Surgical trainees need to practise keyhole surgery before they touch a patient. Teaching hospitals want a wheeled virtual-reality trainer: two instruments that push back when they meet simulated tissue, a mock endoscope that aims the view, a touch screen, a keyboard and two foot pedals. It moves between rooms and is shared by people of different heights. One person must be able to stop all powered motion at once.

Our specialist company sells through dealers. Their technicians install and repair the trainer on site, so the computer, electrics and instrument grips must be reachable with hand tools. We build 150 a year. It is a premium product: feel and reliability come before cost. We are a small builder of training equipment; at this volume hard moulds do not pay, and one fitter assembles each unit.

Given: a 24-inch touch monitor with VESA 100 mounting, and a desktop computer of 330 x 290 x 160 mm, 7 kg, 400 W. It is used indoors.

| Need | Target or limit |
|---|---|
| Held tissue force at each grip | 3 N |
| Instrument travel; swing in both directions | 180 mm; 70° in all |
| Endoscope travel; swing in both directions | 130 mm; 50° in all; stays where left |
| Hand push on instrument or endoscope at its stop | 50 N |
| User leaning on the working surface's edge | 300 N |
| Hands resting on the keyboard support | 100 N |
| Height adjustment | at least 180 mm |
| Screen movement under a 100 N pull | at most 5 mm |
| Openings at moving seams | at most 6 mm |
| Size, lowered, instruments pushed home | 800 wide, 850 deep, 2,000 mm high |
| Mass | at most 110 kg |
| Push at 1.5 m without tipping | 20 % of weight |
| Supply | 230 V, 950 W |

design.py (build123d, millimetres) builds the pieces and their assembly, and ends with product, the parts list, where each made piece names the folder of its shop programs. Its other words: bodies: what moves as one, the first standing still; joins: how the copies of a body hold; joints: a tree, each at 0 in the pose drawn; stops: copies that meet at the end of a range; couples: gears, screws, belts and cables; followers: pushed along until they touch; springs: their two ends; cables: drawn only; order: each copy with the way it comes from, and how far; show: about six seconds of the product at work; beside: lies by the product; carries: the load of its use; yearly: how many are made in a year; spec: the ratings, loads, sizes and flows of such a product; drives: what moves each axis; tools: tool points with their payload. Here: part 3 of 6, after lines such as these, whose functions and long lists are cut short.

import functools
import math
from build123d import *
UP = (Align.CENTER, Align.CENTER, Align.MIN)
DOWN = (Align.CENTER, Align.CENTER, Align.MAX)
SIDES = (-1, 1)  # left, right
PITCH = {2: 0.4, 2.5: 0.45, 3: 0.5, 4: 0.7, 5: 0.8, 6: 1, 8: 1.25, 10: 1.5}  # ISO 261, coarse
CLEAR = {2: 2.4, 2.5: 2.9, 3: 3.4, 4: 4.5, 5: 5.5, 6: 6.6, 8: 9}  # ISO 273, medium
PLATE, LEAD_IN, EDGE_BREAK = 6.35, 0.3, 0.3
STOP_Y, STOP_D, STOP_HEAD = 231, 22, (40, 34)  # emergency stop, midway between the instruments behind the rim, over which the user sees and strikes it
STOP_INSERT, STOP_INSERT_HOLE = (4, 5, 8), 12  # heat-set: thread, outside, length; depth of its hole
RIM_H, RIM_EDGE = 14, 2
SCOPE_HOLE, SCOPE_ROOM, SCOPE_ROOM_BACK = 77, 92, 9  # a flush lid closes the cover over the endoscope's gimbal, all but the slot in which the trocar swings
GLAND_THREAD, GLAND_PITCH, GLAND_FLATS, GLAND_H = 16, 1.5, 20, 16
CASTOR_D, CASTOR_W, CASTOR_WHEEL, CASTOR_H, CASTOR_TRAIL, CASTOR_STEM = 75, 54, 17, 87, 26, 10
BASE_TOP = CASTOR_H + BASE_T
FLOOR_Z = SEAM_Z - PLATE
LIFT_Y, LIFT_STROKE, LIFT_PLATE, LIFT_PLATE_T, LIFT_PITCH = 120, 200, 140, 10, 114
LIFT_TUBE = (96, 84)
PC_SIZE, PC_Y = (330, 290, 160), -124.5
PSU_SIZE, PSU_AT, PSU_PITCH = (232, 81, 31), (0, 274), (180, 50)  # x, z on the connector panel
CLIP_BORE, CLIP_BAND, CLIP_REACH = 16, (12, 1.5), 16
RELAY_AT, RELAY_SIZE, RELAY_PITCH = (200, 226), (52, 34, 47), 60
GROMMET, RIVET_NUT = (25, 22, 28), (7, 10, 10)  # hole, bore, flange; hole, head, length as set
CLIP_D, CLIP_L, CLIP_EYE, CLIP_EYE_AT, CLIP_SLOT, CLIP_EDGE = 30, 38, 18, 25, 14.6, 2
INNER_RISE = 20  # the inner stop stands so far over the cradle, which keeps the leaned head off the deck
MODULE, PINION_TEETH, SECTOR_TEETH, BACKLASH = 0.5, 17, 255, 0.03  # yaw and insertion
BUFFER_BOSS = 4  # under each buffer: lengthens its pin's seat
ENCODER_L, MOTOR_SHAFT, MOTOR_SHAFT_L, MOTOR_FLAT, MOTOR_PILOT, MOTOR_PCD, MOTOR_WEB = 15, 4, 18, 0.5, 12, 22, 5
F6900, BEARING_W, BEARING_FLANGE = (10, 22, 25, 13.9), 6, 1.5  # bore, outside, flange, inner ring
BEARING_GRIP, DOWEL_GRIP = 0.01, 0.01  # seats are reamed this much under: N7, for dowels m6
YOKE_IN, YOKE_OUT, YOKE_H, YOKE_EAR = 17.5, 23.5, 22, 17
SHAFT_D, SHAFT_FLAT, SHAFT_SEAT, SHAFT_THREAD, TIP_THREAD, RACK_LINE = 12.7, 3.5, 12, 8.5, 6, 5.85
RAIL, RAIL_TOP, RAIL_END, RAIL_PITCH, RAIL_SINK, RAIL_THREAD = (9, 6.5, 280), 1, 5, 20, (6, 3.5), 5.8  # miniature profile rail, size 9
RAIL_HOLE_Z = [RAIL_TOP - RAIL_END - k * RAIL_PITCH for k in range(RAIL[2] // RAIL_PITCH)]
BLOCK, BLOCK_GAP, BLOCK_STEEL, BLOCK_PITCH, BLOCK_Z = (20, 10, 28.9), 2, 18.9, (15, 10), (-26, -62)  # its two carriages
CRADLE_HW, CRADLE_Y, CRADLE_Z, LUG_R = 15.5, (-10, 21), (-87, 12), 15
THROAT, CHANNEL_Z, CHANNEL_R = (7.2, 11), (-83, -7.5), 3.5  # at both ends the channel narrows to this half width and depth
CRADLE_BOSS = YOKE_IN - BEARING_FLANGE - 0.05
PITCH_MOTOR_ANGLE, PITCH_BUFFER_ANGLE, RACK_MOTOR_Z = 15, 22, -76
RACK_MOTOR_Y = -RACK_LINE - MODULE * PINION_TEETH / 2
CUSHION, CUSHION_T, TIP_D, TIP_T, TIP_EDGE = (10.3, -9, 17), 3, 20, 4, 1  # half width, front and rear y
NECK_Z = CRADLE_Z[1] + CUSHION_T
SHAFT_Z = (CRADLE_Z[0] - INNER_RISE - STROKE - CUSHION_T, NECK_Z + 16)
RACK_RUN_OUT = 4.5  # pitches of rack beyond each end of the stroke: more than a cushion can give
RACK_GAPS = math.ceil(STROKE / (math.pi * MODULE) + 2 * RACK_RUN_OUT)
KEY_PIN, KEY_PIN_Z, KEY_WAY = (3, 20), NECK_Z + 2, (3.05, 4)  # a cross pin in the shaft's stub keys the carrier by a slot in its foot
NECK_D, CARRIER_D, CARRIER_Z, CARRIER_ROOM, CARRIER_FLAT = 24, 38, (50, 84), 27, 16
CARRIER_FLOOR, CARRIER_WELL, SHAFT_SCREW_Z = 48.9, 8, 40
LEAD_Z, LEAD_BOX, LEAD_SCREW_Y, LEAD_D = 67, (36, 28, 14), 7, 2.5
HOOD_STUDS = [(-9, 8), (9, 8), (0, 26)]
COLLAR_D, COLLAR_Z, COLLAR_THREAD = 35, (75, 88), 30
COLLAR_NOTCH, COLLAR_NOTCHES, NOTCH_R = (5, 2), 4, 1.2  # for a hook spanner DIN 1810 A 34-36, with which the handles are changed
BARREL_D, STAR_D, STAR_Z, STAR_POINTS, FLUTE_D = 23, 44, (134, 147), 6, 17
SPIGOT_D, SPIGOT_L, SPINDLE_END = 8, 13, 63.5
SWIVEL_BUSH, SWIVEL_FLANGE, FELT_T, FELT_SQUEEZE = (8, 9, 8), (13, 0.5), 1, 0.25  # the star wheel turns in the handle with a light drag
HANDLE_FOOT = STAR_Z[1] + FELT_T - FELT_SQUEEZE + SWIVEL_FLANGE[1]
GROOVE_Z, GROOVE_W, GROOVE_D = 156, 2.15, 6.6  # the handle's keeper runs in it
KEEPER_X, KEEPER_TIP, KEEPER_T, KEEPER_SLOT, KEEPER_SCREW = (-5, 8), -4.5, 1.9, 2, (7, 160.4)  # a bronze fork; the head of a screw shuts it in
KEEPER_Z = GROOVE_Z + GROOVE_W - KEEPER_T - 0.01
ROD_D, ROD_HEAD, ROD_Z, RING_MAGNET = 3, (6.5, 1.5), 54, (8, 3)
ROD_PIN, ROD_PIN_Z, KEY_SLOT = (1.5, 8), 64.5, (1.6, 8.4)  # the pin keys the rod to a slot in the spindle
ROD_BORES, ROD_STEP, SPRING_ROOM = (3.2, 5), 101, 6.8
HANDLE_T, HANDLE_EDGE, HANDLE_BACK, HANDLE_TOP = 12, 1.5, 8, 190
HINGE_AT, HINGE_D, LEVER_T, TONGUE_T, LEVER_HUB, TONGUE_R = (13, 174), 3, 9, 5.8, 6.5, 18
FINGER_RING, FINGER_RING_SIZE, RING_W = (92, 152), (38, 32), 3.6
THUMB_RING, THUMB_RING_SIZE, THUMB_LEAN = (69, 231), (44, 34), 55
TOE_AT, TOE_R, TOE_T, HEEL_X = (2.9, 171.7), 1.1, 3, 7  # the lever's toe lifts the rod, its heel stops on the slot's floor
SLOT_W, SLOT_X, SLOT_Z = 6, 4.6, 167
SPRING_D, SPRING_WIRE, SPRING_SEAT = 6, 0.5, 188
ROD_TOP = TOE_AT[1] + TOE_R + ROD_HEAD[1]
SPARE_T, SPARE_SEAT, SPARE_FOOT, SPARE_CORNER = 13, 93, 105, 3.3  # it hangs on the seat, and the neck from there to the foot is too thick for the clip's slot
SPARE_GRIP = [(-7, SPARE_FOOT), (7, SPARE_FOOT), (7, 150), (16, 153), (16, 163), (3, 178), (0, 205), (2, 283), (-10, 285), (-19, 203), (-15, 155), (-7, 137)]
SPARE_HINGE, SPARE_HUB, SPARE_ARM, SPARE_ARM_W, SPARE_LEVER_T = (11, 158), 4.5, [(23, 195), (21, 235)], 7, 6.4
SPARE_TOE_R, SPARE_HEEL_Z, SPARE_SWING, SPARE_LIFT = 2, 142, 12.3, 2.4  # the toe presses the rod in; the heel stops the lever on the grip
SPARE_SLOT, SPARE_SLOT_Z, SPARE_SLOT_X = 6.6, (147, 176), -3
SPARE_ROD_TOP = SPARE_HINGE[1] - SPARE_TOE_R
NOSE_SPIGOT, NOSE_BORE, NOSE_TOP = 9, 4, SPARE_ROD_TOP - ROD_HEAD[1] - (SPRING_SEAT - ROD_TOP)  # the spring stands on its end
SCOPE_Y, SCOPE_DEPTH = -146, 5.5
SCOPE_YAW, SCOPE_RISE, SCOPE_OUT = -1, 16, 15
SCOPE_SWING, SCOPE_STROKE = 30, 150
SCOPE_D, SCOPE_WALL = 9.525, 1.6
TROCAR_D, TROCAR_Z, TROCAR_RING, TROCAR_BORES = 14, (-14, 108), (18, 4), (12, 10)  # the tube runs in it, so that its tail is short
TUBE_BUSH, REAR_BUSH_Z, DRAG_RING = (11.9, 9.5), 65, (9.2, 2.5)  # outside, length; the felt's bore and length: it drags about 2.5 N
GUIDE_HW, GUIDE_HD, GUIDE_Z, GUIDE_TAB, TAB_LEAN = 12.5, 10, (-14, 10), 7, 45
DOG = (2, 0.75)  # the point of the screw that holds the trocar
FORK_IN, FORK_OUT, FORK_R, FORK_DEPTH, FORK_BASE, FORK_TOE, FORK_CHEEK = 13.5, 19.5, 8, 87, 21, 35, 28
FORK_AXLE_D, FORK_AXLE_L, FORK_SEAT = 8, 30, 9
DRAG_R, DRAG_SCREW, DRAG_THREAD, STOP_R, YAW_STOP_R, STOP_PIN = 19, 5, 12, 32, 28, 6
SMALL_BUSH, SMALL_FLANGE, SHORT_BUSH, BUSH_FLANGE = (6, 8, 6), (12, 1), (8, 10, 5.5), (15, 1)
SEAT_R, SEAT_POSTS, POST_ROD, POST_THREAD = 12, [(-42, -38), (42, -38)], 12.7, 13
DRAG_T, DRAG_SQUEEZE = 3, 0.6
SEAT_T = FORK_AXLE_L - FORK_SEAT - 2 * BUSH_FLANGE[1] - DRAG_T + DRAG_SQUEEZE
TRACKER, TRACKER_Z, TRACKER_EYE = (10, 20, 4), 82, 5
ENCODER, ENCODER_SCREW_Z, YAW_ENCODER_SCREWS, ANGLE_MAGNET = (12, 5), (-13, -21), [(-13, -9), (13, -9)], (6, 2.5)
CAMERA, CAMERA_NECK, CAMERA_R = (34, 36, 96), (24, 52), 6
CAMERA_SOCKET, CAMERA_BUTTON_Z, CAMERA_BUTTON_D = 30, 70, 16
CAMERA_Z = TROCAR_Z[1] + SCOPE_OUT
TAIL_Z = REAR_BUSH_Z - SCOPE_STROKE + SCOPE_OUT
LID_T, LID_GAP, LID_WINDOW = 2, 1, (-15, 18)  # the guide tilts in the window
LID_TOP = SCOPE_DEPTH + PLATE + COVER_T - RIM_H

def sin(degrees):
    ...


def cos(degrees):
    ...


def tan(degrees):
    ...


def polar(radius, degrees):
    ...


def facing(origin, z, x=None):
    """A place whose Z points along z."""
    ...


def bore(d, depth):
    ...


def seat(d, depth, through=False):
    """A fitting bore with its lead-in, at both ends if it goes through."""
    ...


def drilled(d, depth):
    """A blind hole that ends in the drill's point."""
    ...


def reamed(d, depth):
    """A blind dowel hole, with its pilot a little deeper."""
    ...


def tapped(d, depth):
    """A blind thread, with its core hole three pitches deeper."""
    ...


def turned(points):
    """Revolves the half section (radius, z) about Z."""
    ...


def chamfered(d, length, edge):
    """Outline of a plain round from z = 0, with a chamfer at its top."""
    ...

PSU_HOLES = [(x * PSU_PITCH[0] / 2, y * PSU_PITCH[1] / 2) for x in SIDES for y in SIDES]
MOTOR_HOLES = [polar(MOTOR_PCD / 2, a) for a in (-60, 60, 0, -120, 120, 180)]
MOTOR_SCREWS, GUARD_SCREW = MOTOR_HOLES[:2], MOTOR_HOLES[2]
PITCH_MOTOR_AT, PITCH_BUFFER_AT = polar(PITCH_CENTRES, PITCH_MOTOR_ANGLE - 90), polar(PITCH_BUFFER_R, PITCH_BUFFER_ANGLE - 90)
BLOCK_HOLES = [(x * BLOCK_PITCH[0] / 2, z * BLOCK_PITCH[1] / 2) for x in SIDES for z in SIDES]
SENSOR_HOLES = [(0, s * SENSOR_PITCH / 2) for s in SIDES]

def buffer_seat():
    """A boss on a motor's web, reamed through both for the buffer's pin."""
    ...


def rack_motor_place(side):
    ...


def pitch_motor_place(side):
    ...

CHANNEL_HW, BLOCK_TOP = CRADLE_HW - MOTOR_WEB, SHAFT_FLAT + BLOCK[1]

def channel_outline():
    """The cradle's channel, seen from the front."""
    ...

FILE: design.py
def make_right_cradle():
    """A channel that carries the shaft's two carriages; the insertion motor hangs in front, the pitch motor behind as a counterweight."""
    (front, back), (low, top), (y, z) = CRADLE_Y, CRADLE_Z, PITCH_MOTOR_AT
    with BuildPart() as cradle:
        with BuildSketch(Plane.YZ) as spine:
            with Locations((front, low)):
                Rectangle(back - front, top - low, align=Align.MIN)
        extrude(amount=CRADLE_HW, both=True)
        with BuildSketch(Plane.YZ.offset(CRADLE_HW)) as outer:
            add(spine.sketch_local)
            with Locations((RACK_MOTOR_Y, RACK_MOTOR_Z)):
                Circle(LUG_R)
            fillet(outer.vertices().filter_by(lambda v: abs(math.hypot(v.X - RACK_MOTOR_Y, v.Y - RACK_MOTOR_Z) - LUG_R) < 1e-3 and v.X > RACK_MOTOR_Y - 1), CHANNEL_R)
        extrude(amount=-MOTOR_WEB)
        with BuildSketch(Plane.YZ.offset(-CRADLE_HW)) as inner:
            Polygon((y - LUG_R, low + 1), (y - LUG_R, z), (y + LUG_R, z), (y + LUG_R, PITCH_BUFFER_AT[1] + 4), (back, -40), align=None)
            add(spine.sketch_local)
            with Locations(PITCH_MOTOR_AT):
                Circle(LUG_R)
            fillet(inner.vertices().filter_by(lambda v: v.X > 0 and z + 1 < v.Y < 0), CHANNEL_R)
        extrude(amount=MOTOR_WEB)
        with Locations(Rot(0, 90, 0)):
            Cylinder(F6900[3] / 2 - 0.1, 2 * CRADLE_BOSS)
            Cylinder((F6900[0] - DOWEL_GRIP) / 2, 2 * YOKE_IN, mode=Mode.SUBTRACT)
        extrude(Plane.XZ.offset(-BLOCK_TOP) * channel_outline(), amount=3 * LUG_R, mode=Mode.SUBTRACT)
        with Locations((0, CUSHION[1], top)):  # the inner stop, under its cushion
            Box(2 * CUSHION[0], CUSHION[2] - CUSHION[1], INNER_RISE, align=(Align.CENTER, Align.MIN, Align.MIN))
        with Locations((0, THROAT[1], 0)):
            Box(2 * THROAT[0], 3 * LUG_R, 3 * (top - low), align=(Align.CENTER, Align.MAX, Align.CENTER), mode=Mode.SUBTRACT)
        with Locations(*[facing((x, back, block + v), (0, 1, 0)) for block in BLOCK_Z for x, v in BLOCK_HOLES]):
            bore(CLEAR[3], back - BLOCK_TOP)
        for place, screws in ((rack_motor_place(1), MOTOR_SCREWS), (pitch_motor_place(1), (*MOTOR_SCREWS, GUARD_SCREW))):
            with Locations(place * Rot(180, 0, 0)):
                bore(MOTOR_PILOT, MOTOR_WEB + 1.5)
                with Locations(*screws):
                    bore(CLEAR[3], MOTOR_WEB)
        with Locations(facing((-CRADLE_HW - BUFFER_BOSS, *PITCH_BUFFER_AT), (-1, 0, 0))):
            buffer_seat()
    return cradle.part


def make_left_cradle():
    with BuildPart() as cradle:
        mirror(make_right_cradle(), Plane.YZ)
    return cradle.part


RACK_GAP_Z = [RACK_MOTOR_Z - INNER_RISE + (RACK_RUN_OUT - k) * math.pi * MODULE for k in range(RACK_GAPS)]
RAIL_SCREW_AT = [facing((0, SHAFT_FLAT, z), (0, 1, 0)) for z in RAIL_HOLE_Z[:1] + RAIL_HOLE_Z[1::2]]  # clear of the carriages when pushed home
ON_STUB = facing((0, SHAFT_SEAT / 2, KEY_PIN_Z), (0, 1, 0))  # the hole for the key pin


def make_shaft():
    """A round bar with the rack in front and a flat for the rail behind; only the rail touches the guide."""
    half = lambda y: math.pi * MODULE / 4 + BACKLASH / 2 + (y - RACK_LINE) * tan(20)
    root, out, r, stub = RACK_LINE - 1.25 * MODULE, SHAFT_D / 2 + 0.1, SHAFT_D / 2, SHAFT_SEAT / 2 - 0.015
    with BuildPart() as shaft:
        turned([(0, SHAFT_Z[0]), (r, SHAFT_Z[0]), (r, NECK_Z - 1), (stub, NECK_Z - 1), (stub, SHAFT_Z[1] - LEAD_IN), (stub - LEAD_IN, SHAFT_Z[1]), (0, SHAFT_Z[1])])
        with BuildSketch(Plane.YZ):
            comb = [(-y, z + way * half(y)) for z in RACK_GAP_Z for y, way in ((out, 1), (root, 1), (root, -1), (out, -1))]
            Polygon((-SHAFT_D, comb[-1][1]), (-SHAFT_D, comb[0][1]), *comb, align=None)
        extrude(amount=SHAFT_D, both=True, mode=Mode.SUBTRACT)
        with Locations((0, SHAFT_FLAT, RAIL_TOP + 1)):
            Box(SHAFT_D, SHAFT_D, 2 * RAIL[2], align=(Align.CENTER, Align.MIN, Align.MAX), mode=Mode.SUBTRACT)
        with Locations(*RAIL_SCREW_AT):
            tapped(3, RAIL_THREAD)
        with Locations((0, 0, SHAFT_Z[1])):
            tapped(4, SHAFT_THREAD)
        with Locations(ON_STUB):
            bore(KEY_PIN[0] - DOWEL_GRIP, SHAFT_SEAT)
        with Locations(Pos(0, 0, SHAFT_Z[0]) * Rot(180, 0, 0)):
            tapped(3, TIP_THREAD)
    return shaft.part


def make_cushion():
    """On each end of the cradle; shaft and rail pass its notch."""
    half, front, rear = CUSHION
    with BuildPart() as cushion:
        with BuildSketch():
            with Locations((0, front)):
                Rectangle(2 * half, rear - front, align=(Align.CENTER, Align.MIN))
                Rectangle(2 * THROAT[0], THROAT[1] - front, align=(Align.CENTER, Align.MIN), mode=Mode.SUBTRACT)
        extrude(amount=CUSHION_T)
    return cushion.part


def make_tip_collar():
    with BuildPart() as collar:
        turned([(0, 0), *chamfered(TIP_D, TIP_T, TIP_EDGE), (0, TIP_T)])
        Hole(CLEAR[3] / 2)
    return collar.part


def carrier_outside():
    r, neck, (low, top) = CARRIER_D / 2, NECK_D / 2, CARRIER_Z
    return [(neck - 0.5, NECK_Z), (neck, NECK_Z + 0.5), (neck, low - 10), (r, low), (r, top - 1), (r - 1, top)]


def make_carrier():
    """The black head on the shaft; +X is the side of the lead."""
    r, top = CARRIER_D / 2, CARRIER_Z[1]
    with BuildPart() as carrier:
        turned([(0, NECK_Z), *carrier_outside(), (0, top)])
        with Locations((0, 0, top)):
            bore(COLLAR_THREAD, top - COLLAR_Z[0] + 1)  # M30 x 1
            bore(COLLAR_THREAD - 1, top - COLLAR_Z[0] + 3)
            bore(CARRIER_ROOM, top - CARRIER_FLOOR)
            bore(CARRIER_WELL, top - SHAFT_SCREW_Z)
        with Locations(Pos(0, 0, NECK_Z) * Rot(180, 0, 0)):
            seat(SHAFT_SEAT, SHAFT_Z[1] - NECK_Z)
            bore(CLEAR[4], SHAFT_SCREW_Z - NECK_Z)
            Box(KEY_WAY[0], CARRIER_D, KEY_WAY[1], align=DOWN, mode=Mode.SUBTRACT)
        with Locations(*[(x, y, CARRIER_FLOOR) for x, y in SENSOR_HOLES]):
            tapped(2, 5)
        with Locations(facing((CARRIER_FLAT, 0, LEAD_Z), (1, 0, 0), (0, 1, 0))):
            Box(CARRIER_D, LEAD_BOX[2] + 1, r, align=UP, mode=Mode.SUBTRACT)
            bore(6, 6)
            with GridLocations(2 * LEAD_SCREW_Y, 0, 2, 1):
                bore(3, 8)  # M3
    return carrier.part


def make_lead_housing():
    """Z runs outward from the carrier's flat. The lead is potted in the bore, which takes its pull."""
    length, width, height = LEAD_BOX
    with BuildPart() as housing:
        with BuildSketch(Plane.XZ) as top:
            half = [(width / 2, 0), (width / 2, length - 12), (5, length)]
            Polygon(*half, *[(-x, z) for x, z in half[::-1]], align=None)
        extrude(amount=height / 2, both=True)
        chamfer(housing.edges().filter_by(lambda e: (e @ 0.5).Z > 1 and abs((e @ 0.5).Y) > 1), 1.2)
        with Locations(*[facing((x, s * height / 2, z), (0, s, 0)) for s in SIDES for x, z in HOOD_STUDS]):  # the heads of the hood's screws
            bore(5, 0.7)
            Cylinder(2, 0.7, align=DOWN)
        Cylinder(2.85, 3.2, align=DOWN)  # lines the hole in the carrier
        with Locations((0, 0, length)):
            bore(LEAD_D + 0.5, length + 4)
            with GridLocations(2 * LEAD_SCREW_Y, 0, 2, 1):
                bore(CLEAR[3], length)
                bore(6.2, length - 16)
    return housing.part


def collar_outside():
    r, thread, (low, top), shoulder = COLLAR_D / 2, COLLAR_THREAD / 2, COLLAR_Z, CARRIER_Z[1]
    return [(thread - 0.8, low), (thread, low + 0.8), (thread, shoulder - 2), (thread - 0.8, shoulder - 2), (thread - 0.8, shoulder), (r, shoulder), (r, top - 1), (r - 1, top)]


def collar_notch():
    """One notch for the spanner, on +X."""
    width, depth = COLLAR_NOTCH
    with BuildSketch() as notch:
        with Locations((COLLAR_D / 2 - depth, 0)):
            RectangleRounded(width, width, NOTCH_R, align=(Align.MIN, Align.CENTER))
    return notch.sketch


def make_collar():
    low, top = COLLAR_Z
    with BuildPart() as collar:
        turned([(0, low), *collar_outside(), (0, top)])
        with Locations((0, 0, top)):
            seat(F6900[1] - BEARING_GRIP, top - low, through=True)
        with BuildSketch(Plane.XY.offset(CARRIER_Z[1])):
            with PolarLocations(0, COLLAR_NOTCHES):
                add(collar_notch())
        extrude(amount=top - CARRIER_Z[1], mode=Mode.SUBTRACT)
    return collar.part


CIRCLIP_D, CIRCLIP_T = 9.6, 1  # DIN 471 10 x 1
CIRCLIP_Z = COLLAR_Z[0] - BEARING_FLANGE - CIRCLIP_T


def groove(outer, d, z, width):
    return [(outer, z), (d / 2, z), (d / 2, z + width), (outer, z + width)]


def spindle_section(grooves=True):
    """The end of any handle that runs in a collar's bearings."""
    land, r, spindle = COLLAR_Z[1] + BEARING_FLANGE, BARREL_D / 2, F6900[0] / 2 - 0.005
    return [(spindle - 0.4, SPINDLE_END), (spindle, SPINDLE_END + 0.4), *groove(spindle, CIRCLIP_D, CIRCLIP_Z - 0.1, CIRCLIP_T + 0.1) * grooves, (spindle, land), (F6900[3] / 2, land), (F6900[3] / 2, land + 0.5),
            (r - 1, land + 0.5), (r, land + 1.5)]


def barrel_section(grooves=True):
    r, spigot, top = BARREL_D / 2, SPIGOT_D / 2 - 0.01, STAR_Z[1] + SPIGOT_L
    return [*spindle_section(grooves), (r, STAR_Z[0] - 6), (STAR_D / 2, STAR_Z[0] + 2), (STAR_D / 2, STAR_Z[1] - 2), (STAR_D / 2 - 2, STAR_Z[1]),
            (spigot, STAR_Z[1]), *groove(spigot, GROOVE_D, GROOVE_Z, GROOVE_W) * grooves, (spigot, top - 0.5), (spigot - 0.5, top)]


def flute_places():
    return [polar(BARREL_D / 2 + 1.5 + FLUTE_D / 2, (k + 0.5) * 360 / STAR_POINTS) for k in range(STAR_POINTS)]


def key_slot():
    width, depth = KEY_SLOT
    with BuildSketch(Plane.YZ) as slot:
        SlotCenterPoint((0, SPINDLE_END + 3), (0, SPINDLE_END + depth - width / 2), width)
    return slot.sketch


def make_star_barrel():
    top, (guide, relief) = STAR_Z[1] + SPIGOT_L, ROD_BORES
    with BuildPart() as barrel:
        turned([*barrel_section(), (relief / 2, top), (relief / 2, ROD_STEP), (guide / 2, ROD_STEP - (relief - guide) / 2 * tan(20)), (guide / 2, SPINDLE_END)])
        with Locations(*[(x, y, STAR_Z[1]) for x, y in flute_places()]):
            bore(FLUTE_D, STAR_Z[1] - STAR_Z[0] + 8)
        extrude(key_slot(), amount=BARREL_D / 2, both=True, mode=Mode.SUBTRACT)
    return barrel.part


def ring(centre, size, lean):
    """Adds an oval finger ring, made of arcs, to the open sketch."""
    a, b = size[0] / 2, size[1] / 2
    with Locations(Pos(*centre) * Rot(0, 0, lean)):
        SlotOverall(2 * a, 2 * b)
        SlotOverall(2 * (a - RING_W), 2 * (b - RING_W), mode=Mode.SUBTRACT)


def blend_corners(sketch, radius):
    """Rounds every corner of the open sketch's outline."""
    def sharp(v):
        a, b = [e.tangent_at(0 if (e @ 0 - Vector(v)).length < 1e-4 else 1) for e in sketch.edges() if min((e @ t - Vector(v)).length for t in (0, 1)) < 1e-4]
        return abs(a.dot(b)) < 0.9999
    fillet(sketch.vertices().filter_by(sharp), radius)


def handle_outline():
    x, z = FINGER_RING
    with BuildSketch() as side:
        Polygon((-HANDLE_BACK, HANDLE_FOOT), (9, HANDLE_FOOT), (14, 156), (30, 156.5), (x - 10, z + 7), (x - 4, z + 15.5), (27, 165), (21, 168), (21, 180), (10, HANDLE_TOP), (-HANDLE_BACK, HANDLE_TOP), align=None)
        ring(FINGER_RING, FINGER_RING_SIZE, 12)
        SlotArc(Edge.make_three_point_arc((x + 17, z + 3), (x + 31, z + 13), (x + 42, z + 8)), 4.4)  # spur for the little finger
        with Locations(Pos(*FINGER_RING) * Rot(0, 0, 12)):
            SlotOverall(FINGER_RING_SIZE[0] - 2 * RING_W, FINGER_RING_SIZE[1] - 2 * RING_W, mode=Mode.SUBTRACT)
        blend_corners(side, 2.2)
    return side.sketch


ON_KEEPER = facing((KEEPER_SCREW[0], HANDLE_T / 2, KEEPER_SCREW[1]), (0, 1, 0))  # seat of the keeper's screw


def keeper_slot():
    """In the handle's side; X as the handle's, Y along its axis."""
    with BuildSketch() as slot:
        with Locations((sum(KEEPER_X) / 2, KEEPER_Z + KEEPER_SLOT / 2)):
            SlotCenterToCenter(KEEPER_X[1] - KEEPER_X[0] + 0.2, KEEPER_SLOT)
    return slot.sketch


def lever_slot():
    with BuildSketch() as slot:
        SlotCenterPoint((HINGE_AT[0] + 2, 0), (SLOT_X, 0), SLOT_W)
    return slot.sketch


def make_handle():
    with BuildPart() as handle:
        extrude(Plane.XZ * handle_outline(), amount=HANDLE_T / 2, both=True)
        fillet(handle.edges().filter_by(lambda e: abs(abs((e @ 0.5).Y) - HANDLE_T / 2) < 1e-3), HANDLE_EDGE)
        extrude(Pos(0, 0, SLOT_Z) * lever_slot(), amount=HANDLE_TOP - SLOT_Z, mode=Mode.SUBTRACT)
        with Locations(Pos(0, 0, HANDLE_FOOT) * Rot(180, 0, 0)):
            seat(SWIVEL_BUSH[1], SPIGOT_L)
            reamed(SWIVEL_BUSH[1], SPIGOT_L)
            bore(SPRING_ROOM, SPRING_SEAT - HANDLE_FOOT)
        with Locations(facing((HINGE_AT[0], HANDLE_T / 2, HINGE_AT[1]), (0, 1, 0))):
            bore(HINGE_D - DOWEL_GRIP, HANDLE_T)
        extrude(Plane.XZ.offset(-HANDLE_T / 2) * keeper_slot(), amount=HANDLE_T / 2 - KEEPER_TIP + 0.1, mode=Mode.SUBTRACT)
        with Locations(ON_KEEPER):
            bore(3, HANDLE_T)  # M3
    return handle.part


def make_keeper():
    """Its fork bears flat on the flank of the barrel's groove, and takes every pull on the handle: 4 MPa at the drive's peak."""
    with BuildPart() as keeper:
        with BuildSketch():
            with Locations((KEEPER_X[0], KEEPER_TIP)):
                Rectangle(KEEPER_X[1] - KEEPER_X[0], HANDLE_T / 2 - KEEPER_TIP, align=Align.MIN)
            SlotCenterPoint((0, KEEPER_TIP), (0, 0), GROOVE_D + 0.3, mode=Mode.SUBTRACT)
        extrude(amount=KEEPER_T)
    return keeper.part


def lever_outline():
    (x, z), (u, v) = HINGE_AT, THUMB_RING
    with BuildSketch() as side:
        with Locations(HINGE_AT):
            Circle(LEVER_HUB)
        SlotArc(Edge.make_three_point_arc((x + 3, z + 3), (x + 36, z + 20), (u - 7, v - 18)), 6)
        ring(THUMB_RING, THUMB_RING_SIZE, THUMB_LEAN)
        with Locations(Pos(*THUMB_RING) * Rot(0, 0, THUMB_LEAN)):
            SlotOverall(THUMB_RING_SIZE[0] - 2 * RING_W, THUMB_RING_SIZE[1] - 2 * RING_W, mode=Mode.SUBTRACT)
        blend_corners(side, 2.2)
    return side.sketch


def make_thumb_lever():
    x, z = HINGE_AT
    with BuildPart() as lever:
        extrude(Plane.XZ * lever_outline(), amount=LEVER_T / 2, both=True)
        fillet(lever.edges().filter_by(lambda e: abs(abs((e @ 0.5).Y) - LEVER_T / 2) < 1e-3), HANDLE_EDGE)
        with BuildSketch(Plane.XZ.offset(TONGUE_T / 2), Plane.XZ.offset(-LEVER_T)):  # thinned where it lies in the handle
            with Locations(HINGE_AT):
                Circle(TONGUE_R)
        extrude(amount=LEVER_T - TONGUE_T / 2, mode=Mode.SUBTRACT)
        with BuildSketch(Plane.XZ):  # toe and heel
            Polygon(TOE_AT, (HEEL_X, SLOT_Z + TOE_R), (x, z - 4), align=None)
            offset(amount=TOE_R)
        extrude(amount=TOE_T / 2, both=True)
        with Locations(facing((x, LEVER_T, z), (0, 1, 0))):
            bore(HINGE_D + 0.03, 2 * LEVER_T)
    return lever.part


ON_ROD = facing((ROD_D / 2, 0, ROD_PIN_Z), (1, 0, 0))  # the hole for its pin


def rod_of(top):
    with BuildPart() as rod:
        with Locations((0, 0, top)):
            Cylinder(ROD_D / 2, top - ROD_Z, align=DOWN)
            Cylinder(ROD_HEAD[0] / 2, ROD_HEAD[1], align=DOWN)
        with Locations(ON_ROD):
            bore(ROD_PIN[0] + 0.1, ROD_D)
    return rod.part


def make_push_rod():
    return rod_of(ROD_TOP)


def make_grip_spring():
    with BuildPart() as spring:
        Cylinder(SPRING_D / 2, SPRING_SEAT - ROD_TOP, align=UP)
        Cylinder(SPRING_D / 2 - SPRING_WIRE, SPRING_SEAT - ROD_TOP, align=UP, mode=Mode.SUBTRACT)
    return spring.part


def nose_section(grooves=True):
    neck, spigot = CLIP_EYE / 2 - 0.3, NOSE_SPIGOT / 2
    return [*spindle_section(grooves), (BARREL_D / 2, SPARE_SEAT), (neck, SPARE_SEAT), (neck, SPARE_FOOT - 0.7), (neck - 0.7, SPARE_FOOT), (spigot, SPARE_FOOT), (spigot, NOSE_TOP - 0.5), (spigot - 0.5, NOSE_TOP)]


def make_spare_nose():
    """The spindle of a spare handle, bonded in its grip."""
    guide = ROD_BORES[0]
    with BuildPart() as nose:
        turned([*nose_section(), (NOSE_BORE / 2, NOSE_TOP), (NOSE_BORE / 2, ROD_STEP), (guide / 2, ROD_STEP - (NOSE_BORE - guide) / 2 * tan(20)), (guide / 2, SPINDLE_END)])
        extrude(key_slot(), amount=BARREL_D / 2, both=True, mode=Mode.SUBTRACT)
    return nose.part

SPARE_BORES = [(NOSE_SPIGOT + 0.1, NOSE_TOP + 0.5 - SPARE_FOOT), (SPRING_ROOM, SPARE_ROD_TOP + 1 - SPARE_FOOT)]  # size and depth, for the nose and for the rod's head


def spare_slot():
    """Seen from +X."""
    with BuildSketch(Plane.YZ.offset(SPARE_SLOT_X)) as slot:
        with Locations((0, sum(SPARE_SLOT_Z) / 2)):
            SlotOverall(SPARE_SLOT_Z[1] - SPARE_SLOT_Z[0], SPARE_SLOT, rotation=90)
    return slot.sketch


def make_spare_handle():
    """The grip of an in-line needle holder."""
    with BuildPart() as handle:
        with BuildSketch(Plane.XZ) as side:
            Polygon(*SPARE_GRIP, align=None)
            fillet(side.vertices().filter_by(lambda v: v.Y > SPARE_FOOT + 1), SPARE_CORNER)
        extrude(amount=SPARE_T / 2, both=True)
        fillet(handle.edges().filter_by(lambda e: abs(abs((e @ 0.5).Y) - SPARE_T / 2) < 1e-3), HANDLE_EDGE)
        with Locations(Pos(0, 0, SPARE_FOOT) * Rot(180, 0, 0)):
            seat(*SPARE_BORES[0])
            for d, depth in SPARE_BORES:
                drilled(d, depth)
        extrude(spare_slot(), amount=2 * SPARE_HINGE[0], mode=Mode.SUBTRACT)
        with Locations(facing((SPARE_HINGE[0], SPARE_T / 2, SPARE_HINGE[1]), (0, 1, 0))):
            bore(HINGE_D - DOWEL_GRIP, SPARE_T)
    return handle.part


def make_spare_lever():
    x, z = SPARE_HINGE
    with BuildPart() as lever:
        with BuildSketch(Plane.XZ) as side:
            with Locations(SPARE_HINGE):
                Circle(SPARE_HUB)
            SlotArc(Edge.make_three_point_arc(SPARE_HINGE, *SPARE_ARM), SPARE_ARM_W)
            for end in ((0, z), (SPARE_GRIP[1][0] + SPARE_TOE_R, SPARE_HEEL_Z)):  # toe and heel
                SlotCenterPoint(((x + end[0]) / 2, (z + end[1]) / 2), end, 2 * SPARE_TOE_R)
            blend_corners(side, 1.3)
            with Locations(SPARE_HINGE):
                Circle((HINGE_D + 0.03) / 2, mode=Mode.SUBTRACT)
        extrude(amount=SPARE_LEVER_T / 2, both=True)
    return lever.part


def make_spare_rod():
    return rod_of(SPARE_ROD_TOP - SPARE_LIFT)


# ---------------------------------------------------------------- endoscope

SEAT_Z = -FORK_DEPTH - DRAG_T + DRAG_SQUEEZE  # top of the bush's flange
SEAT_TOP = SEAT_Z - BUSH_FLANGE[1]


def stop_slot(radius, middle, pin=STOP_PIN, swing=SCOPE_SWING):
    """The way of a stop."""
    with BuildSketch() as slot:
        SlotArc(Edge.make_three_point_arc(*(polar(radius, middle + a) for a in (-swing, 0, swing))), pin + 0.4)
    return slot.sketch


TAB_MID = -SCOPE_RISE - SCOPE_SWING - TAB_LEAN
YAW_SLOT, PITCH_SLOT, DRAG_SLOT = (YAW_STOP_R, -90), (STOP_R, TAB_MID), (DRAG_R, TAB_MID, DRAG_SCREW, SCOPE_SWING + 4)  # the drag screw never reaches its slot's ends


def make_scope_seat():
    with BuildPart() as plate:
        with BuildSketch() as outline:
            half = [(SEAT_R * cos(40), SEAT_R * sin(40)), (0, 0), (-SEAT_R * cos(40), SEAT_R * sin(40))]
            x, y = SEAT_POSTS[1]
            Polygon(*half, (-x - 9, y + 4), (-x - 9, y - 10), (x + 9, y - 10), (x + 9, y + 4), align=None)
            Circle(SEAT_R)
            fillet(outline.vertices().filter_by(lambda v: v.Y < -20), 5)
            with Locations(*SEAT_POSTS):
                Circle(CLEAR[5] / 2, mode=Mode.SUBTRACT)
        extrude(amount=SEAT_T)
        extrude(stop_slot(*YAW_SLOT), amount=SEAT_T, dir=(0, 0, 1), mode=Mode.SUBTRACT)
        with Locations((0, 0, SEAT_T)):
            seat(SHORT_BUSH[1], SEAT_T, through=True)
        with Locations(*[Pos(x, y) * Rot(180, 0, 0) for x, y in YAW_ENCODER_SCREWS]):
            tapped(2, 6.5)
    return plate.part


SEAT_POST_L = SCOPE_DEPTH - RIM_H - SEAT_TOP


def make_scope_post():
    with BuildPart() as post:
        Cylinder(POST_ROD / 2, SEAT_POST_L, align=UP)
        chamfer(post.edges().filter_by(GeomType.CIRCLE), LEAD_IN)
        with Locations((0, 0, SEAT_POST_L), Rot(180, 0, 0)):
            tapped(5, POST_THREAD)
    return post.part


def fork_gap():
    with BuildSketch(Plane.XZ) as gap:
        with Locations((0, FORK_BASE - FORK_DEPTH)):
            RectangleRounded(2 * FORK_IN, 200, 7, align=(Align.CENTER, Align.MIN))
    return gap.sketch


def make_scope_fork():
    top = FORK_BASE - FORK_DEPTH
    with BuildPart() as fork:
        with BuildSketch(Plane.YZ) as side:
            cheek = [(FORK_CHEEK, -FORK_CHEEK - 9), (FORK_CHEEK, 4 - FORK_CHEEK), polar(FORK_R, 25)]
            Polygon(*[(-y, z) for y, z in cheek[:0:-1]], (-FORK_TOE, top), (-FORK_TOE, -FORK_DEPTH), (FORK_R, -FORK_DEPTH), (FORK_R, -52), *cheek, align=None)
            Circle(FORK_R)
            fillet(side.vertices().filter_by(lambda v: -FORK_DEPTH + 1 < v.Y < -1), 5)
            Circle(SMALL_BUSH[1] / 2, mode=Mode.SUBTRACT)
        extrude(amount=FORK_OUT, both=True)
        extrude(Plane.YZ * stop_slot(*PITCH_SLOT), amount=FORK_OUT, both=True, mode=Mode.SUBTRACT)
        extrude(Plane.YZ * stop_slot(*DRAG_SLOT), amount=FORK_OUT, dir=(-1, 0, 0), mode=Mode.SUBTRACT)
        with Locations(*[facing((FORK_OUT, 0, z), (1, 0, 0)) for z in ENCODER_SCREW_Z]):
            bore(2, FORK_OUT)  # M2
        extrude(fork_gap(), amount=40, both=True, mode=Mode.SUBTRACT)
        with Locations((0, 0, top)):
            bore(6, FORK_BASE)  # M6
            with Locations((0, -YAW_STOP_R)):
                bore(STOP_PIN - DOWEL_GRIP, FORK_BASE)
        with Locations(Pos(0, 0, -FORK_DEPTH) * Rot(180, 0, 0)):
            seat(FORK_AXLE_D, FORK_SEAT)
    return fork.part


def make_scope_lid():
    """Lies flush in the deck cover and turns with the fork, on whose cheeks it is bonded."""
    seat_r, (front, rear), half = FORK_R + 0.05, LID_WINDOW, FORK_OUT + ENCODER[1] + 0.5
    with BuildPart() as lid:
        with Locations(Rot(0, 90, 0)):
            Cylinder(FORK_R + LID_T, 2 * (half + LID_T))
        split(bisect_by=Plane.XY.offset(LID_TOP - LID_T))
        with Locations((0, 0, LID_TOP)):
            Cylinder(SCOPE_HOLE / 2 - LID_GAP, LID_T, align=DOWN)
        with BuildSketch(Plane.YZ):
            Circle(seat_r)
            Polygon((-seat_r - 2, 0), (seat_r + 2, 0), polar(seat_r, 28), polar(seat_r, 152), align=None)
        extrude(amount=half, both=True, mode=Mode.SUBTRACT)
        with BuildSketch():
            with Locations((0, (front + rear) / 2)):
                RectangleRounded(2 * GUIDE_HW + 1.4, rear - front, 1)
            Rectangle(TROCAR_RING[0] + 1.2, SCOPE_HOLE, align=(Align.CENTER, Align.MAX))
        extrude(amount=FORK_R + 2 * LID_T, mode=Mode.SUBTRACT)
    return lid.part


ON_TRACKER = facing((0, -TROCAR_D / 2, TRACKER_Z), (0, -1, 0), (1, 0, 0))
ON_DRAG, ON_STOP = (facing((-GUIDE_HW, *polar(r, -90 - TAB_LEAN)), (-1, 0, 0)) for r in (DRAG_R, STOP_R))
ON_LOCK = facing((0, GUIDE_HD, 0), (0, 1, 0))  # the screw that holds the trocar is reached from over the deck
TUBE_BUSH_Z = (TROCAR_Z[1] - TUBE_BUSH[1], REAR_BUSH_Z)


def make_scope_guide():
    """Z runs along the endoscope, -Y is its underside; the tab there carries the drag screw and the stop pin."""
    (rear, front), (y, z) = GUIDE_Z, polar(STOP_R, -90 - TAB_LEAN)
    u, v = polar(GUIDE_TAB, -TAB_LEAN)
    with BuildPart() as guide:
        with BuildSketch(Plane.YZ) as side:
            Polygon((GUIDE_HD, rear), (GUIDE_HD, front), (-GUIDE_HD, front), (-GUIDE_HD - 2, 0), (y - u, z - v), (y + u, z + v), (rear + u - v, rear), align=None)
            with Locations((y, z)):
                Circle(GUIDE_TAB)
            fillet(side.vertices().filter_by(lambda p: -GUIDE_HD - 3 < p.X < 0 and p.Y < 1), 4)
        extrude(amount=GUIDE_HW, both=True)
        with Locations((0, 0, front)):
            seat(TROCAR_D, 2 * (front - rear))
        with Locations(Rot(0, 90, 0)):
            Cylinder((SMALL_BUSH[0] - DOWEL_GRIP) / 2, 2 * GUIDE_HW, mode=Mode.SUBTRACT)
        with Locations(ON_DRAG):
            tapped(DRAG_SCREW, DRAG_THREAD)
        with Locations(ON_STOP):
            bore(STOP_PIN - DOWEL_GRIP, 2 * GUIDE_HW)
        with Locations(ON_LOCK):
            bore(3, GUIDE_HD)  # M3
    return guide.part


def trocar_outside():
    r, (rear, front), ring, shoulder = TROCAR_D / 2, TROCAR_Z, TROCAR_RING[0] / 2, GUIDE_Z[1]
    return [(r - 0.3, rear), (r - 0.02, rear + 0.3), (r - 0.02, shoulder), (ring, shoulder), (ring, shoulder + TROCAR_RING[1] - 1), (ring - 1, shoulder + TROCAR_RING[1]), (r, shoulder + TROCAR_RING[1]), (r, front - 0.3), (r - 0.3, front)]


def make_trocar():
    """The sleeve in which the endoscope slides and turns; it plugs into the guide up to its ring."""
    (rear, front), (wide, narrow) = TROCAR_Z, TROCAR_BORES
    with BuildPart() as trocar:
        turned([(0, rear), *trocar_outside(), (0, front)])
        with Locations((0, 0, front)):
            bore(narrow, front - rear)
            reamed(TUBE_BUSH[0], TUBE_BUSH[1] + DRAG_RING[1])
        with Locations(Pos(0, 0, rear) * Rot(180, 0, 0)):
            reamed(TUBE_BUSH[0], REAR_BUSH_Z + TUBE_BUSH[1] - rear)
            bore(wide, REAR_BUSH_Z - rear - 1)
        with Locations(ON_TRACKER):
            bore(TRACKER_EYE, TROCAR_D / 2)
        with Locations(ON_LOCK):
            bore(DOG[0] + 0.1, GUIDE_HD)
    return trocar.part


def make_scope_tube():
    with BuildPart() as tube:
        with BuildSketch():
            Circle(SCOPE_D / 2)
            Circle(SCOPE_D / 2 - SCOPE_WALL, mode=Mode.SUBTRACT)
        extrude(amount=CAMERA_Z + CAMERA_SOCKET - TAIL_Z)
    return tube.part


def make_camera_head():
    """Z runs along the endoscope, +Y is up."""
    (width, height, length), (neck, reach) = CAMERA, CAMERA_NECK
    with BuildPart() as head:
        turned([(0, 0), (8, 0), (9, 1), (9, 14), (neck / 2 - 1, 22), (neck / 2, reach - 8), (0, reach - 8)])
        with BuildPart():
            for z, w, h, r in ((reach - 8, neck - 1, neck - 1, neck / 2 - 1), (reach + 8, width - 2, height - 2, CAMERA_R + 3)):
                with BuildSketch(Plane.XY.offset(z)):
                    RectangleRounded(w, h, r)
            loft()
        with BuildPart() as grip:
            with BuildSketch(Plane.XY.offset(reach + 8)):
                RectangleRounded(width, height, CAMERA_R)
            extrude(amount=length - 8)
            chamfer(grip.edges().group_by(Axis.Z)[-1], 3)
            chamfer(grip.edges().group_by(Axis.Z)[0], 0.9)
            with Locations(*[(0, height / 2, reach + length - z) for z in (18, 30, 42)]):  # thumb grooves
                Cylinder(2, width - 2 * CAMERA_R, rotation=(0, 90, 0), mode=Mode.SUBTRACT)
        with Locations(Rot(180, 0, 0)):
            bore(SCOPE_D + 0.2, CAMERA_SOCKET)
            bore(6, CAMERA_BUTTON_Z)
        with Locations(facing((0, height / 2, CAMERA_BUTTON_Z), (0, 1, 0))):
            bore(CAMERA_BUTTON_D - 3.5, height / 2 + 5)
    return head.part


# ---------------------------------------------------------------- bought parts

HEADS = {  # head diameter, head height, key
    "ISO4762": {2: (3.8, 2, 1.5), 3: (5.5, 3, 2.5), 4: (7, 4, 3), 5: (8.5, 5, 4), 6: (10, 6, 5), 8: (13, 8, 6)},
    "ISO7380": {3: (5.7, 1.65, 2), 4: (7.6, 2.2, 2.5), 5: (9.5, 2.75, 3)},
    "ISO10642": {3: (6.72, 1.86, 2), 4: (8.96, 2.48, 2.5), 5: (11.2, 3.1, 3)},
}
NUTS = {3: (5.5, 2.4), 4: (7, 3.2), 5: (8, 4.7), 8: (13, 6.8), 10: (16, 5), 12: (14, 2), 22: (27, 5)}  # across flats, height


def hexagon(flats, z, height, mode=Mode.ADD):
    with BuildSketch(Plane.XY.offset(z)) as outline:
        RegularPolygon(flats / 2, 6, major_radius=False)
    extrude(outline.sketch, amount=height, mode=mode)


@functools.cache
def make_screw(name):
    """A screw by its name, such as ISO4762 M3x8; it bears at z = 0."""
    standard, size = name.split(" M")
    d, length = map(int, size.split("x"))
    across, high, key = HEADS[standard][d]
    r, end = across / 2, min(0.12 * d, 0.6)
    head = {
        "ISO4762": [(d / 2, 0), (r, 0), (r, 0.9 * high), (0.9 * r, high), (0, high)],
        "ISO7380": [(d / 2, 0), (r, 0), (r, 0.15 * high), (0.9 * r, 0.4 * high), (0.42 * r + 0.2, high), (0, high)],
        "ISO10642": [(d / 2, -high), (r, 0), (0, 0)],
    }[standard]
    with BuildPart() as screw:
        turned([(0, -length), (d / 2 - end, -length), (d / 2, end - length), *head])
        hexagon(key, head[-1][1], -0.55 * high, Mode.SUBTRACT)
    return screw.part


@functools.cache
def make_set_screw(d, length):  # ISO 4026
    with BuildPart() as screw:
        turned([(0, -length), (0.38 * d, -length), (d / 2, 0.12 * d - length), (d / 2, 0), (0, 0)])
        hexagon(d / 2, 0, -d / 2, Mode.SUBTRACT)
    return screw.part


@functools.cache
def make_dog_screw():  # ISO 4028 M3 x 4; z = 0 is the tip of its dog
    with BuildPart() as screw:
        turned([(0, 0), (DOG[0] / 2, 0), (DOG[0] / 2, DOG[1]), (1.2, DOG[1]), (1.5, DOG[1] + 0.3), (1.5, 4), (0, 4)])
        hexagon(1.5, 4, -1.5, Mode.SUBTRACT)
    return screw.part


SHOULDERS = {8: (6, 11, 13, 5.5, 4), 10: (8, 13, 16, 7, 5)}  # ISO 7379: thread, its length, head, its height, key


@functools.cache
def make_shoulder_screw(d, length):  # the head bears at z = 0
    size, reach, head, high, key = SHOULDERS[d]
    r, neck, tip = size / 2, size / 2 - 0.7 * PITCH[size], -length - reach
    with BuildPart() as screw:
        turned([(0, tip), (r - 0.6, tip), (r, tip + 0.6), (r, -length - 2.6), (neck, -length - 2.6), (neck, -length), (d / 2 - 0.01, -length), (d / 2 - 0.01, 0), (head / 2, 0), (head / 2, high - 0.5), (head / 2 - 0.5, high), (0, high)])
        hexagon(key, high, -3, Mode.SUBTRACT)
    return screw.part


@functools.cache
def make_nut(d):
    flats, high = NUTS[d]
    with BuildPart() as nut:
        hexagon(flats, 0, high)
        Cylinder(d / 2, high, align=UP, mode=Mode.SUBTRACT)
    return nut.part


@functools.cache
def make_ring(inside, outside, high):
    """Washers, shims, sleeves and magnets."""
    with BuildPart() as part:
        Cylinder(outside / 2, high, align=UP)
        if inside:
            Cylinder(inside / 2, high, align=UP, mode=Mode.SUBTRACT)
    return part.part


@functools.cache
def make_dowel(d, length):  # ISO 2338
    with BuildPart() as pin:
        Cylinder(d / 2, length, align=UP)
        chamfer(pin.edges().filter_by(GeomType.CIRCLE), d / 10)
    return pin.part


def make_clinch_nut():  # M5
    with BuildPart() as nut:
        turned([(2.5, -0.9), (3.2, -0.9), (3.2, 0), (4.35, 0), (4.35, 2), (2.5, 2)])
    return nut.part


@functools.cache
def make_insert():
    thread_d, outside, length = STOP_INSERT
    with BuildPart() as insert:
        Cylinder(outside / 2, length, align=DOWN)
        bore(thread_d, length)
    return insert.part


@functools.cache
def make_rivet_nut():  # M5, its countersunk head flush with z = 0; the bulge behind the wall is left off
    r, head, length = RIVET_NUT[0] / 2, RIVET_NUT[1] / 2, RIVET_NUT[2]
    with BuildPart() as nut:
        turned([(2.8, 0), (head, 0), (r, r - head), (r, 0.4 - length), (r - 0.4, -length), (2.5, -length), (2.5, 6 - length), (2.8, 6 - length)])
    return nut.part


@functools.cache
def make_grommet(size, wall):
    """Snap bush: its flange lies on z = 0, and the barbs of four fingers catch behind the wall."""
    hole, inside, flange = (d / 2 for d in size)
    body, barb = hole - 0.05, -wall - 0.1
    with BuildPart() as grommet:
        turned([(inside, 1.5), (flange, 1.5), (flange, 0), (body, 0), (body, barb), (hole + 0.4, barb), (hole - 0.5, barb - 3), (inside, barb - 3)])
        fillet(grommet.edges().group_by(Axis.Z)[-1], 0.6)
        with Locations(Rot(0, 0, 45), Rot(0, 0, -45)):
            Box(2 * flange, 1, 3 - barb, align=DOWN, mode=Mode.SUBTRACT)
    return grommet.part


@functools.cache
def make_standoff(d, flats, length, stud):
    with BuildPart() as standoff:
        hexagon(flats, 0, length)
        Cylinder(d / 2, stud, align=DOWN)
        with Locations((0, 0, length)):
            bore(d, length - 2)
    return standoff.part


def make_circlip():  # DIN 471 10 x 1
    inner, lug, gap = CIRCLIP_D / 2, 3.3, 2.2
    across = gap / 2 + 1.2
    with BuildPart() as clip:
        with BuildSketch() as flat:
            with Locations((0, 0.3)):
                Circle(inner + 1.5)
            with Locations(*[(s * across, -0.6 * inner) for s in SIDES]):
                Rectangle(2.4, inner + lug, align=(Align.CENTER, Align.MAX))
            Circle(inner + lug, mode=Mode.INTERSECT)
            Circle(inner, mode=Mode.SUBTRACT)
            Rectangle(gap, inner + 2 * lug, align=(Align.CENTER, Align.MAX), mode=Mode.SUBTRACT)
            fillet(flat.vertices(), 0.22)
            with Locations(*[(s * across, -inner - 1.4) for s in SIDES]):
                Circle(0.6, mode=Mode.SUBTRACT)  # for the pliers
        extrude(amount=CIRCLIP_T)
    return clip.part


@functools.cache
def make_bearing_outer(size):
    """Flanged ball bearing; the flange seats on z = 0 and the ring lies below."""
    _, outside, lip, inner = size
    low = BEARING_FLANGE - BEARING_W
    with BuildPart() as outer:
        turned([(inner / 2 + 0.1, low + 0.3), (outside / 2 - 1.1, low + 0.3), (outside / 2 - 1.1, low), (outside / 2, low), (outside / 2, 0), (lip / 2, 0), (lip / 2, BEARING_FLANGE), (outside / 2 - 1.1, BEARING_FLANGE),
                (outside / 2 - 1.1, BEARING_FLANGE - 0.3), (inner / 2 + 0.1, BEARING_FLANGE - 0.3)])
    return outer.part


@functools.cache
def make_bearing_inner(size):
    with BuildPart() as inner:
        with Locations((0, 0, BEARING_FLANGE)):
            Cylinder(size[3] / 2, BEARING_W, align=DOWN)
            bore(size[0], BEARING_W)
        chamfer(inner.edges(Select.LAST).filter_by(GeomType.CIRCLE), 0.2)
    return inner.part


@functools.cache
def make_bush(size, lip):
    """Flanged plain bush; the flange seats on z = 0. Sold oversize, it is drawn as pressed in"""
    inside, outside, length = size[0] / 2 + 0.02, size[1] / 2, size[2]
    with BuildPart() as bush:
        turned([(inside, lip[1] - length), (outside, lip[1] - length), (outside, 0), (lip[0] / 2, 0), (lip[0] / 2, lip[1]), (inside, lip[1])])
    return bush.part


def make_gland():
    """It seats on z = 0, with its thread below. Its halves shut round a lead that has its plug on, and are drawn as one"""
    r = GLAND_FLATS / 2
    with BuildPart() as gland:
        turned([(0, -6), (GLAND_THREAD / 2, -6), (GLAND_THREAD / 2, GLAND_H - 4), (r - 0.2, GLAND_H - 4), (r - 0.2, GLAND_H - 2), (r - 2, GLAND_H), (0, GLAND_H)])
        hexagon(GLAND_FLATS, 0, 3)
        hexagon(GLAND_FLATS, 5, GLAND_H - 9)
        Hole(LEAD_D / 2 + 0.1)
    return gland.part


@functools.cache
def make_motor(size):
    """Coreless DC motor with its encoder; the face is z = 0, the shaft points to +Z."""
    r, length = size[0] / 2, size[1]
    tail = -length - ENCODER_L
    with BuildPart() as motor:
        turned([(0, tail), (r - 2, tail), (r - 1, tail + 1), (r - 1, -length), (r, -length), (r, -0.5), (r - 0.5, 0), (MOTOR_PILOT / 2 - 0.02, 0), (MOTOR_PILOT / 2 - 0.02, 2),
                (MOTOR_SHAFT / 2 + 0.05, 2), (MOTOR_SHAFT / 2 + 0.05, -6), (9.05, -6), (9.05, 4 - length), (0, 4 - length)])
        with Locations(*MOTOR_HOLES):
            bore(3, 5.5)
        with Locations((r - 2, 0, tail + ENCODER_L / 2)):
            Box(5, 12, 6)  # keyed socket for the motor lead and the encoder lead
    return motor.part


@functools.cache
def make_motor_rotor(size):
    r, length = MOTOR_SHAFT / 2 - 0.01, size[1]
    with BuildPart() as rotor:
        turned([(0, 4.1 - length), (9, 4.1 - length), (9, -6.1), (r, -6.1), (r, MOTOR_SHAFT_L - 0.3), (r - 0.3, MOTOR_SHAFT_L), (0, MOTOR_SHAFT_L)])
        with Locations((MOTOR_SHAFT / 2 - MOTOR_FLAT, 0, 4)):
            Box(1, MOTOR_SHAFT, MOTOR_SHAFT_L, align=(Align.MIN, Align.CENTER, Align.MIN), mode=Mode.SUBTRACT)
    return rotor.part


def rail_section():
    with BuildSketch() as section:
        Rectangle(*RAIL[:2], align=(Align.CENTER, Align.MIN))
        with Locations(*[(s * RAIL[0] / 2, RAIL[1] - 2.2) for s in SIDES]):
            Circle(0.8, mode=Mode.SUBTRACT)  # ball tracks
    return section.sketch


def make_rail():
    """It lies on y = 0 and runs down from z = 0."""
    with BuildPart() as rail:
        extrude(rail_section(), amount=-RAIL[2])
        with Locations(*[facing((0, RAIL[1], z - RAIL_TOP), (0, 1, 0)) for z in RAIL_HOLE_Z]):
            bore(3.5, RAIL[1])
            bore(*RAIL_SINK)
    return rail.part


def make_carriage():
    """Axes as for the rail, about its middle."""
    width, height, length = BLOCK
    with BuildPart() as block:
        with Locations((0, BLOCK_GAP, 0)):
            Box(width, height - BLOCK_GAP, BLOCK_STEEL, align=(Align.CENTER, Align.MIN, Align.CENTER))
            Box(width - 0.6, height - BLOCK_GAP - 0.3, length, align=(Align.CENTER, Align.MIN, Align.CENTER))  # end caps
        with BuildSketch():
            add(rail_section())
            offset(amount=0.03)
        extrude(amount=length, both=True, mode=Mode.SUBTRACT)
        with Locations(*[facing((x, height, z), (0, 1, 0)) for x, z in BLOCK_HOLES]):
            bore(3, 3.2)
    return block.part


LIFT_L = FLOOR_Z - BASE_TOP


def lift_plate(z):
    with BuildSketch(Plane.XY.offset(z)) as plate:
        RectangleRounded(LIFT_PLATE, LIFT_PLATE, 10)
        with GridLocations(LIFT_PITCH, LIFT_PITCH, 2, 2):
            Circle(4, mode=Mode.SUBTRACT)
    extrude(plate.sketch, amount=LIFT_PLATE_T)


def make_lift_inner():
    with BuildPart() as inner:
        lift_plate(0)
        with BuildSketch(Plane.XY.offset(LIFT_PLATE_T)):
            RectangleRounded(LIFT_TUBE[1], LIFT_TUBE[1], 10)
            Circle(8.2, mode=Mode.SUBTRACT)
        extrude(amount=LIFT_L - 100)
    return inner.part


def make_lift_outer():
    """Outer tube with the worm motor in its head and the lead screw."""
    with BuildPart() as outer:
        lift_plate(LIFT_L - LIFT_PLATE_T)
        with BuildSketch(Plane.XY.offset(30)):
            RectangleRounded(LIFT_TUBE[0], LIFT_TUBE[0], 15)
        extrude(amount=LIFT_L - LIFT_PLATE_T - 30)
        with BuildSketch(Plane.XY.offset(LIFT_PLATE_T)):
            RectangleRounded(LIFT_TUBE[1] + 0.2, LIFT_TUBE[1] + 0.2, 10)
            Circle(8, mode=Mode.SUBTRACT)
        extrude(amount=LIFT_L - 100, mode=Mode.SUBTRACT)
        with Locations((0, 0, LIFT_L - 90)):
            Cylinder(8, 300, align=DOWN)
        with Locations((0, -LIFT_TUBE[0] / 2, LIFT_L - 52)):
            Cylinder(24, 80, rotation=(90, 0, 0), align=UP)
    return outer.part


def make_castor_stem():
    with BuildPart() as stem:
        turned([(0, -36), (CASTOR_STEM / 2, -36), (CASTOR_STEM / 2, 14), (CASTOR_STEM / 2 - 1, 15), (0, 15)])
        hexagon(16, 0, -3)
    return stem.part


CASTOR_AXLE = Pos(CASTOR_TRAIL, 0, CASTOR_D / 2 - CASTOR_H) * Rot(90, 0, 0)


def make_castor_hood():
    gap = CASTOR_W - 2 * CASTOR_WHEEL - 0.6
    with BuildPart() as hood:
        with Locations(CASTOR_AXLE):
            Cylinder(CASTOR_D / 2 - 3, gap)
            Cylinder(4.1, gap, mode=Mode.SUBTRACT)
            with Locations((CASTOR_D / 2 - 4, 16, 0), (CASTOR_D / 2 - 1, 2, 0)):  # brake pedals, drawn released and in one with the hood
                Box(22, 5, gap)
        with Locations((0, 0, -3.1)):
            Cylinder(gap / 2 - 0.4, 44, align=DOWN)
            Cylinder(14, 7, align=DOWN)
            bore(10.2, 33.1)
    return hood.part


def make_castor_tyre():
    r = CASTOR_D / 2
    with BuildPart() as tyre:
        turned([(r - 4.5, 0), (r - 2, 0), (r, 2), (r, CASTOR_WHEEL - 2), (r - 2, CASTOR_WHEEL), (r - 4.5, CASTOR_WHEEL)])
    return tyre.part


def make_castor_wheels():
    r, inner, outer = CASTOR_D / 2 - 4.5, CASTOR_W / 2 - CASTOR_WHEEL, CASTOR_W / 2
    half = [(4, inner), (r, inner), (r, outer - 0.5), (6, outer + 1), (0, outer + 1)]
    with BuildPart() as wheels:
        turned([*half, *[(x, -z) for x, z in half[::-1]]])
    return wheels.part


def make_computer():
    with BuildPart() as case:
        Box(*PC_SIZE, align=UP)
        fillet(case.edges().filter_by(Axis.Y), 4)
        with BuildSketch(Plane.XZ.offset(PC_SIZE[1] / 2)):
            with Locations((-70, 120)):
                Rectangle(146, 22)
            with Locations((120, 120)):
                Circle(9)
            with Locations((0, 60)), GridLocations(12, 0, 22, 1):
                Rectangle(5, 50)
        extrude(amount=-3, mode=Mode.SUBTRACT)
    return case.part


def make_power_supply():
    """It seats on z = 0; the terminals are at its ends, mains toward -X."""
    length, width, height = PSU_SIZE
    with BuildPart() as supply:
        Box(length, width, height, align=UP)
        with Locations((0, 0, 14)), GridLocations(length - 17, 0, 2, 1):
            Box(17, width - 4, height, align=UP, mode=Mode.SUBTRACT)
            with GridLocations(0, 9.5, 1, 7):  # screw terminals
                Cylinder(3.2, 5, align=UP)
        with Locations(Rot(180, 0, 0)), Locations(*PSU_HOLES):
            bore(4, 7)
    return supply.part


def make_relay():
    with BuildPart() as relay:
        Box(RELAY_PITCH + 9, 14, 3, align=UP)
        Box(RELAY_SIZE[0] - 2, *RELAY_SIZE[1:], align=UP)
        with Locations((0, 0, RELAY_SIZE[2])), GridLocations(14, 18, 3, 2):  # screw terminals: coil and two poles
            bore(7, 4)
        with Locations((0, 0, 3)), GridLocations(RELAY_PITCH, 0, 2, 1):
            bore(CLEAR[4], 3)
    return relay.part


def make_stop_button():
    """Its collar seats on z = 0. The mushroom is drawn released and in one with the body"""
    r, (head, high) = STOP_D / 2, STOP_HEAD
    with BuildPart() as button:
        turned([(0, -44), (r - 1, -44), (r - 1, -14), (r, -14), (r, 0), (r + 4, 0), (r + 4, 8), (r - 2, 10), (r - 2, high - 16), (head / 2, high - 14), (head / 2, high - 6), (head / 2 - 8, high), (0, high)])
    return button.part


CLIP_EYE_PLACE = Pos(CLIP_REACH, 0, CLIP_BORE / 2 + CLIP_BAND[1]) * Rot(90, 0, 0)  # Z runs along the leads


def make_loop_clip():
    """Cable clamp; its tabs lie on z = 0 about the screw."""
    width, t = CLIP_BAND
    with BuildPart() as clip:
        with Locations((-width / 2, 0, 0)):
            Box(CLIP_REACH + width / 2, width, 2 * t, align=(Align.MIN, Align.CENTER, Align.MIN))
        with Locations(CLIP_EYE_PLACE):
            Cylinder(CLIP_BORE / 2 + t - 0.05, width)
            Cylinder(CLIP_BORE / 2, width, mode=Mode.SUBTRACT)
        Cylinder(CLEAR[5] / 2, 4 * t, mode=Mode.SUBTRACT)
    return clip.part
